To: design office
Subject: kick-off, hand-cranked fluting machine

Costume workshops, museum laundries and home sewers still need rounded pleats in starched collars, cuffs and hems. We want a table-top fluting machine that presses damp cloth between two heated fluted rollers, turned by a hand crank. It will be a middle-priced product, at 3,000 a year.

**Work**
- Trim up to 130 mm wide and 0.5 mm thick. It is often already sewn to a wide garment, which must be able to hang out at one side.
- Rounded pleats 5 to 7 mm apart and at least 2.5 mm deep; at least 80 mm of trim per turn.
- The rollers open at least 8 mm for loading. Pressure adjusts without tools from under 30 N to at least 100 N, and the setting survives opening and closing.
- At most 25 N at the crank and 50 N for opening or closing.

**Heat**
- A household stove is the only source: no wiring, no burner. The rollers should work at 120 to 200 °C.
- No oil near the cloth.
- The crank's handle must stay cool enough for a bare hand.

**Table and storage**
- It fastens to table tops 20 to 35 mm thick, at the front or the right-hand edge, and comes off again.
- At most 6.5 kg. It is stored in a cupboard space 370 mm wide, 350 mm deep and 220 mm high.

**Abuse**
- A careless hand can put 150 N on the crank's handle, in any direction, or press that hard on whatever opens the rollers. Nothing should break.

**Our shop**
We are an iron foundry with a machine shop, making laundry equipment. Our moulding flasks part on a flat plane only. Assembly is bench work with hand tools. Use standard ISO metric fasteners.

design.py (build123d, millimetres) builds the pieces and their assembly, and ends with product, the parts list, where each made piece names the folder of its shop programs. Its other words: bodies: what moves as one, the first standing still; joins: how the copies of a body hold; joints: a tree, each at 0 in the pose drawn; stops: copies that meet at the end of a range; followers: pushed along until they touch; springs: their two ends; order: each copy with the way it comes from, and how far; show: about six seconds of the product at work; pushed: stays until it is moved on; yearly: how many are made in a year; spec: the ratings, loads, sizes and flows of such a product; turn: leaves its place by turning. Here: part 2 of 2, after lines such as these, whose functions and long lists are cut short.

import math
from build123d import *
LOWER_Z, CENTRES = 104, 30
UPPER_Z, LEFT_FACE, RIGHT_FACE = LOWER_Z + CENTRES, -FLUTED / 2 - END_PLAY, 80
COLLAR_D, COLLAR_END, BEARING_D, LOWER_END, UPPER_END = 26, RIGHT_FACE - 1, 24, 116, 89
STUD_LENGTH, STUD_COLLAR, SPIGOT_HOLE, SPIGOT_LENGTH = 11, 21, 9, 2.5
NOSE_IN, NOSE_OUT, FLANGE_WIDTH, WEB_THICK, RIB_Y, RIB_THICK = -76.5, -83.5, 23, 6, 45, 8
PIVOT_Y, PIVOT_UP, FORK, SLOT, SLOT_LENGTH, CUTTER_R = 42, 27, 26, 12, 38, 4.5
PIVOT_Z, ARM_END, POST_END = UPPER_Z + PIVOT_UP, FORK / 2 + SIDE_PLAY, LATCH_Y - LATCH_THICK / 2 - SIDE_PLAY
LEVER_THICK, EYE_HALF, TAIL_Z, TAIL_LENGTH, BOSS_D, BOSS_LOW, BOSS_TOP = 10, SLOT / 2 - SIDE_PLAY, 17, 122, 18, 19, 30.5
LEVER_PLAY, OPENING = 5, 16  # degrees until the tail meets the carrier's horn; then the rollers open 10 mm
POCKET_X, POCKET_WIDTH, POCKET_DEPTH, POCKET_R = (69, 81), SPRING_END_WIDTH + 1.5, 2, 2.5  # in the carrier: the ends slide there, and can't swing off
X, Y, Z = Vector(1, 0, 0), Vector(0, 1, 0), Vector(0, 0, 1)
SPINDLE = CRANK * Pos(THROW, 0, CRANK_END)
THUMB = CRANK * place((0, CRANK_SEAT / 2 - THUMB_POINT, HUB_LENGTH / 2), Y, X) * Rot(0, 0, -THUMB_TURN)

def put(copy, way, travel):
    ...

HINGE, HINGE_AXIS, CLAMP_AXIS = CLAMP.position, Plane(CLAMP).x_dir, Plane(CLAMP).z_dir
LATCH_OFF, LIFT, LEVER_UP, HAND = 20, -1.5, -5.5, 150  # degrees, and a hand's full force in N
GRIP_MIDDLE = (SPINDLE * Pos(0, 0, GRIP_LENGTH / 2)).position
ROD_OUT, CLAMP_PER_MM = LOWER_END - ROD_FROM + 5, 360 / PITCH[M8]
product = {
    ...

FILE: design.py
    "order": [
        {"put": ["Base-1"]}, put("Swivel-1", Z, 20), put("Washer-1", -Z, 15),
        {"group": "clamp", "steps": [{"put": ["Clamp arm-1"]}, put("Clamp screw-1", -CLAMP_AXIS, 50), put("Clamp pad-1", CLAMP_AXIS, 10)]},
        put("@clamp", Z, 50), put("Hinge rivet-1", -HINGE_AXIS, 30),
        {"put": ["Frame-1"], "path": [Z * 2, Y * 120]}, put("Frame bolt-1", -Z, 35), put("Frame bolt-2", -Z, 35),
        {"group": "roller", "steps": [{"put": ["Lower roller-1"]}, put("Roller stud-1", -X, 15)]},
        {"put": ["@roller"], "turn": {"at": (NOSE_IN, 0, LOWER_Z + STUD_COLLAR / 2), "axis": -Y, "angle": 1.4}, "path": [(3, 0, 0.07), Z * 20, -Y * 60]},
        put("Stud screw-1", -X, 20), put("Keeper-1", X, 30), put("Keeper screw-1", X, 20), put("Keeper screw-2", X, 20),
        put("Latch-1", Y, 25), put("Latch pin-1", Y, 28),
        {"group": "head", "steps": [
            {"put": ["Carrier-1"]},
            {"put": ["Upper roller-1"], "turn": {"at": ((RIGHT_FACE + UPPER_END) / 2, 0, UPPER_Z), "axis": -Y, "angle": 1.9}, "path": [(-12, 0, -0.4), -Z * 45]},
            put("Bearing plate-1", -X, 25), put("Plate screw-1", -X, 20), put("Lever-1", Z, 30)]},
        put("@head", Z, 90), put("Pivot pin-1", -X, 55),
        {"put": ["Leaf spring-1"], "path": [Z * (POCKET_DEPTH + 1), -Y * 50]}, put("Pressure screw-1", Z, 35),
        {"group": "handle", "steps": [{"put": ["Grip spindle-1"]}, put("Grip-1", X, 95), put("Grip cap-1", X, 10), put("Crank-1", -X, 15)]},
        put("@handle", X, 25), put("Long heating rod-1", X, ROD_OUT), put("Heating rod-1", X, ROD_OUT), put("Thumbscrew-1", Plane(THUMB).z_dir, 12),
    ],

    "show": [*[{"move": {name: to}, "seconds": seconds} for name, to, seconds in (
        ("lever", LIFT, 0.1), ("latch", LATCH_OFF, 0.4), ("lever", LEVER_PLAY, 0.2), ("carrier", OPENING, 0.7),
        ("carrier", 0, 0.7), ("lever", LIFT, 0.2), ("latch", 0, 0.4), ("lever", 0, 0.1))], {"move": {"crank": -720}, "seconds": 3.5, "steady": True}],
    "spec": {"grams": 5660, "hot": {"Heating rod-1": 450, "Long heating rod-1": 450},
             "work": [{"drive": "crank", "by": "hand", "out": "upper roller", "travel": 360, "newtons": 500}],
             "loads": [{"joint": "crank", "newton_metres": 1.8}, {"on": "Lever-1", "newtons": HAND, "way": -Z, "at": (0, PIVOT_Y + TAIL_LENGTH - 10, PIVOT_Z + 14)},
                       {"on": "Grip-1", "newtons": HAND, "way": -Plane(SPINDLE).x_dir, "at": GRIP_MIDDLE},
                       {"on": "Grip-1", "newtons": HAND, "way": Plane(SPINDLE).y_dir, "at": GRIP_MIDDLE}]},  # along the crank, and turning it
}
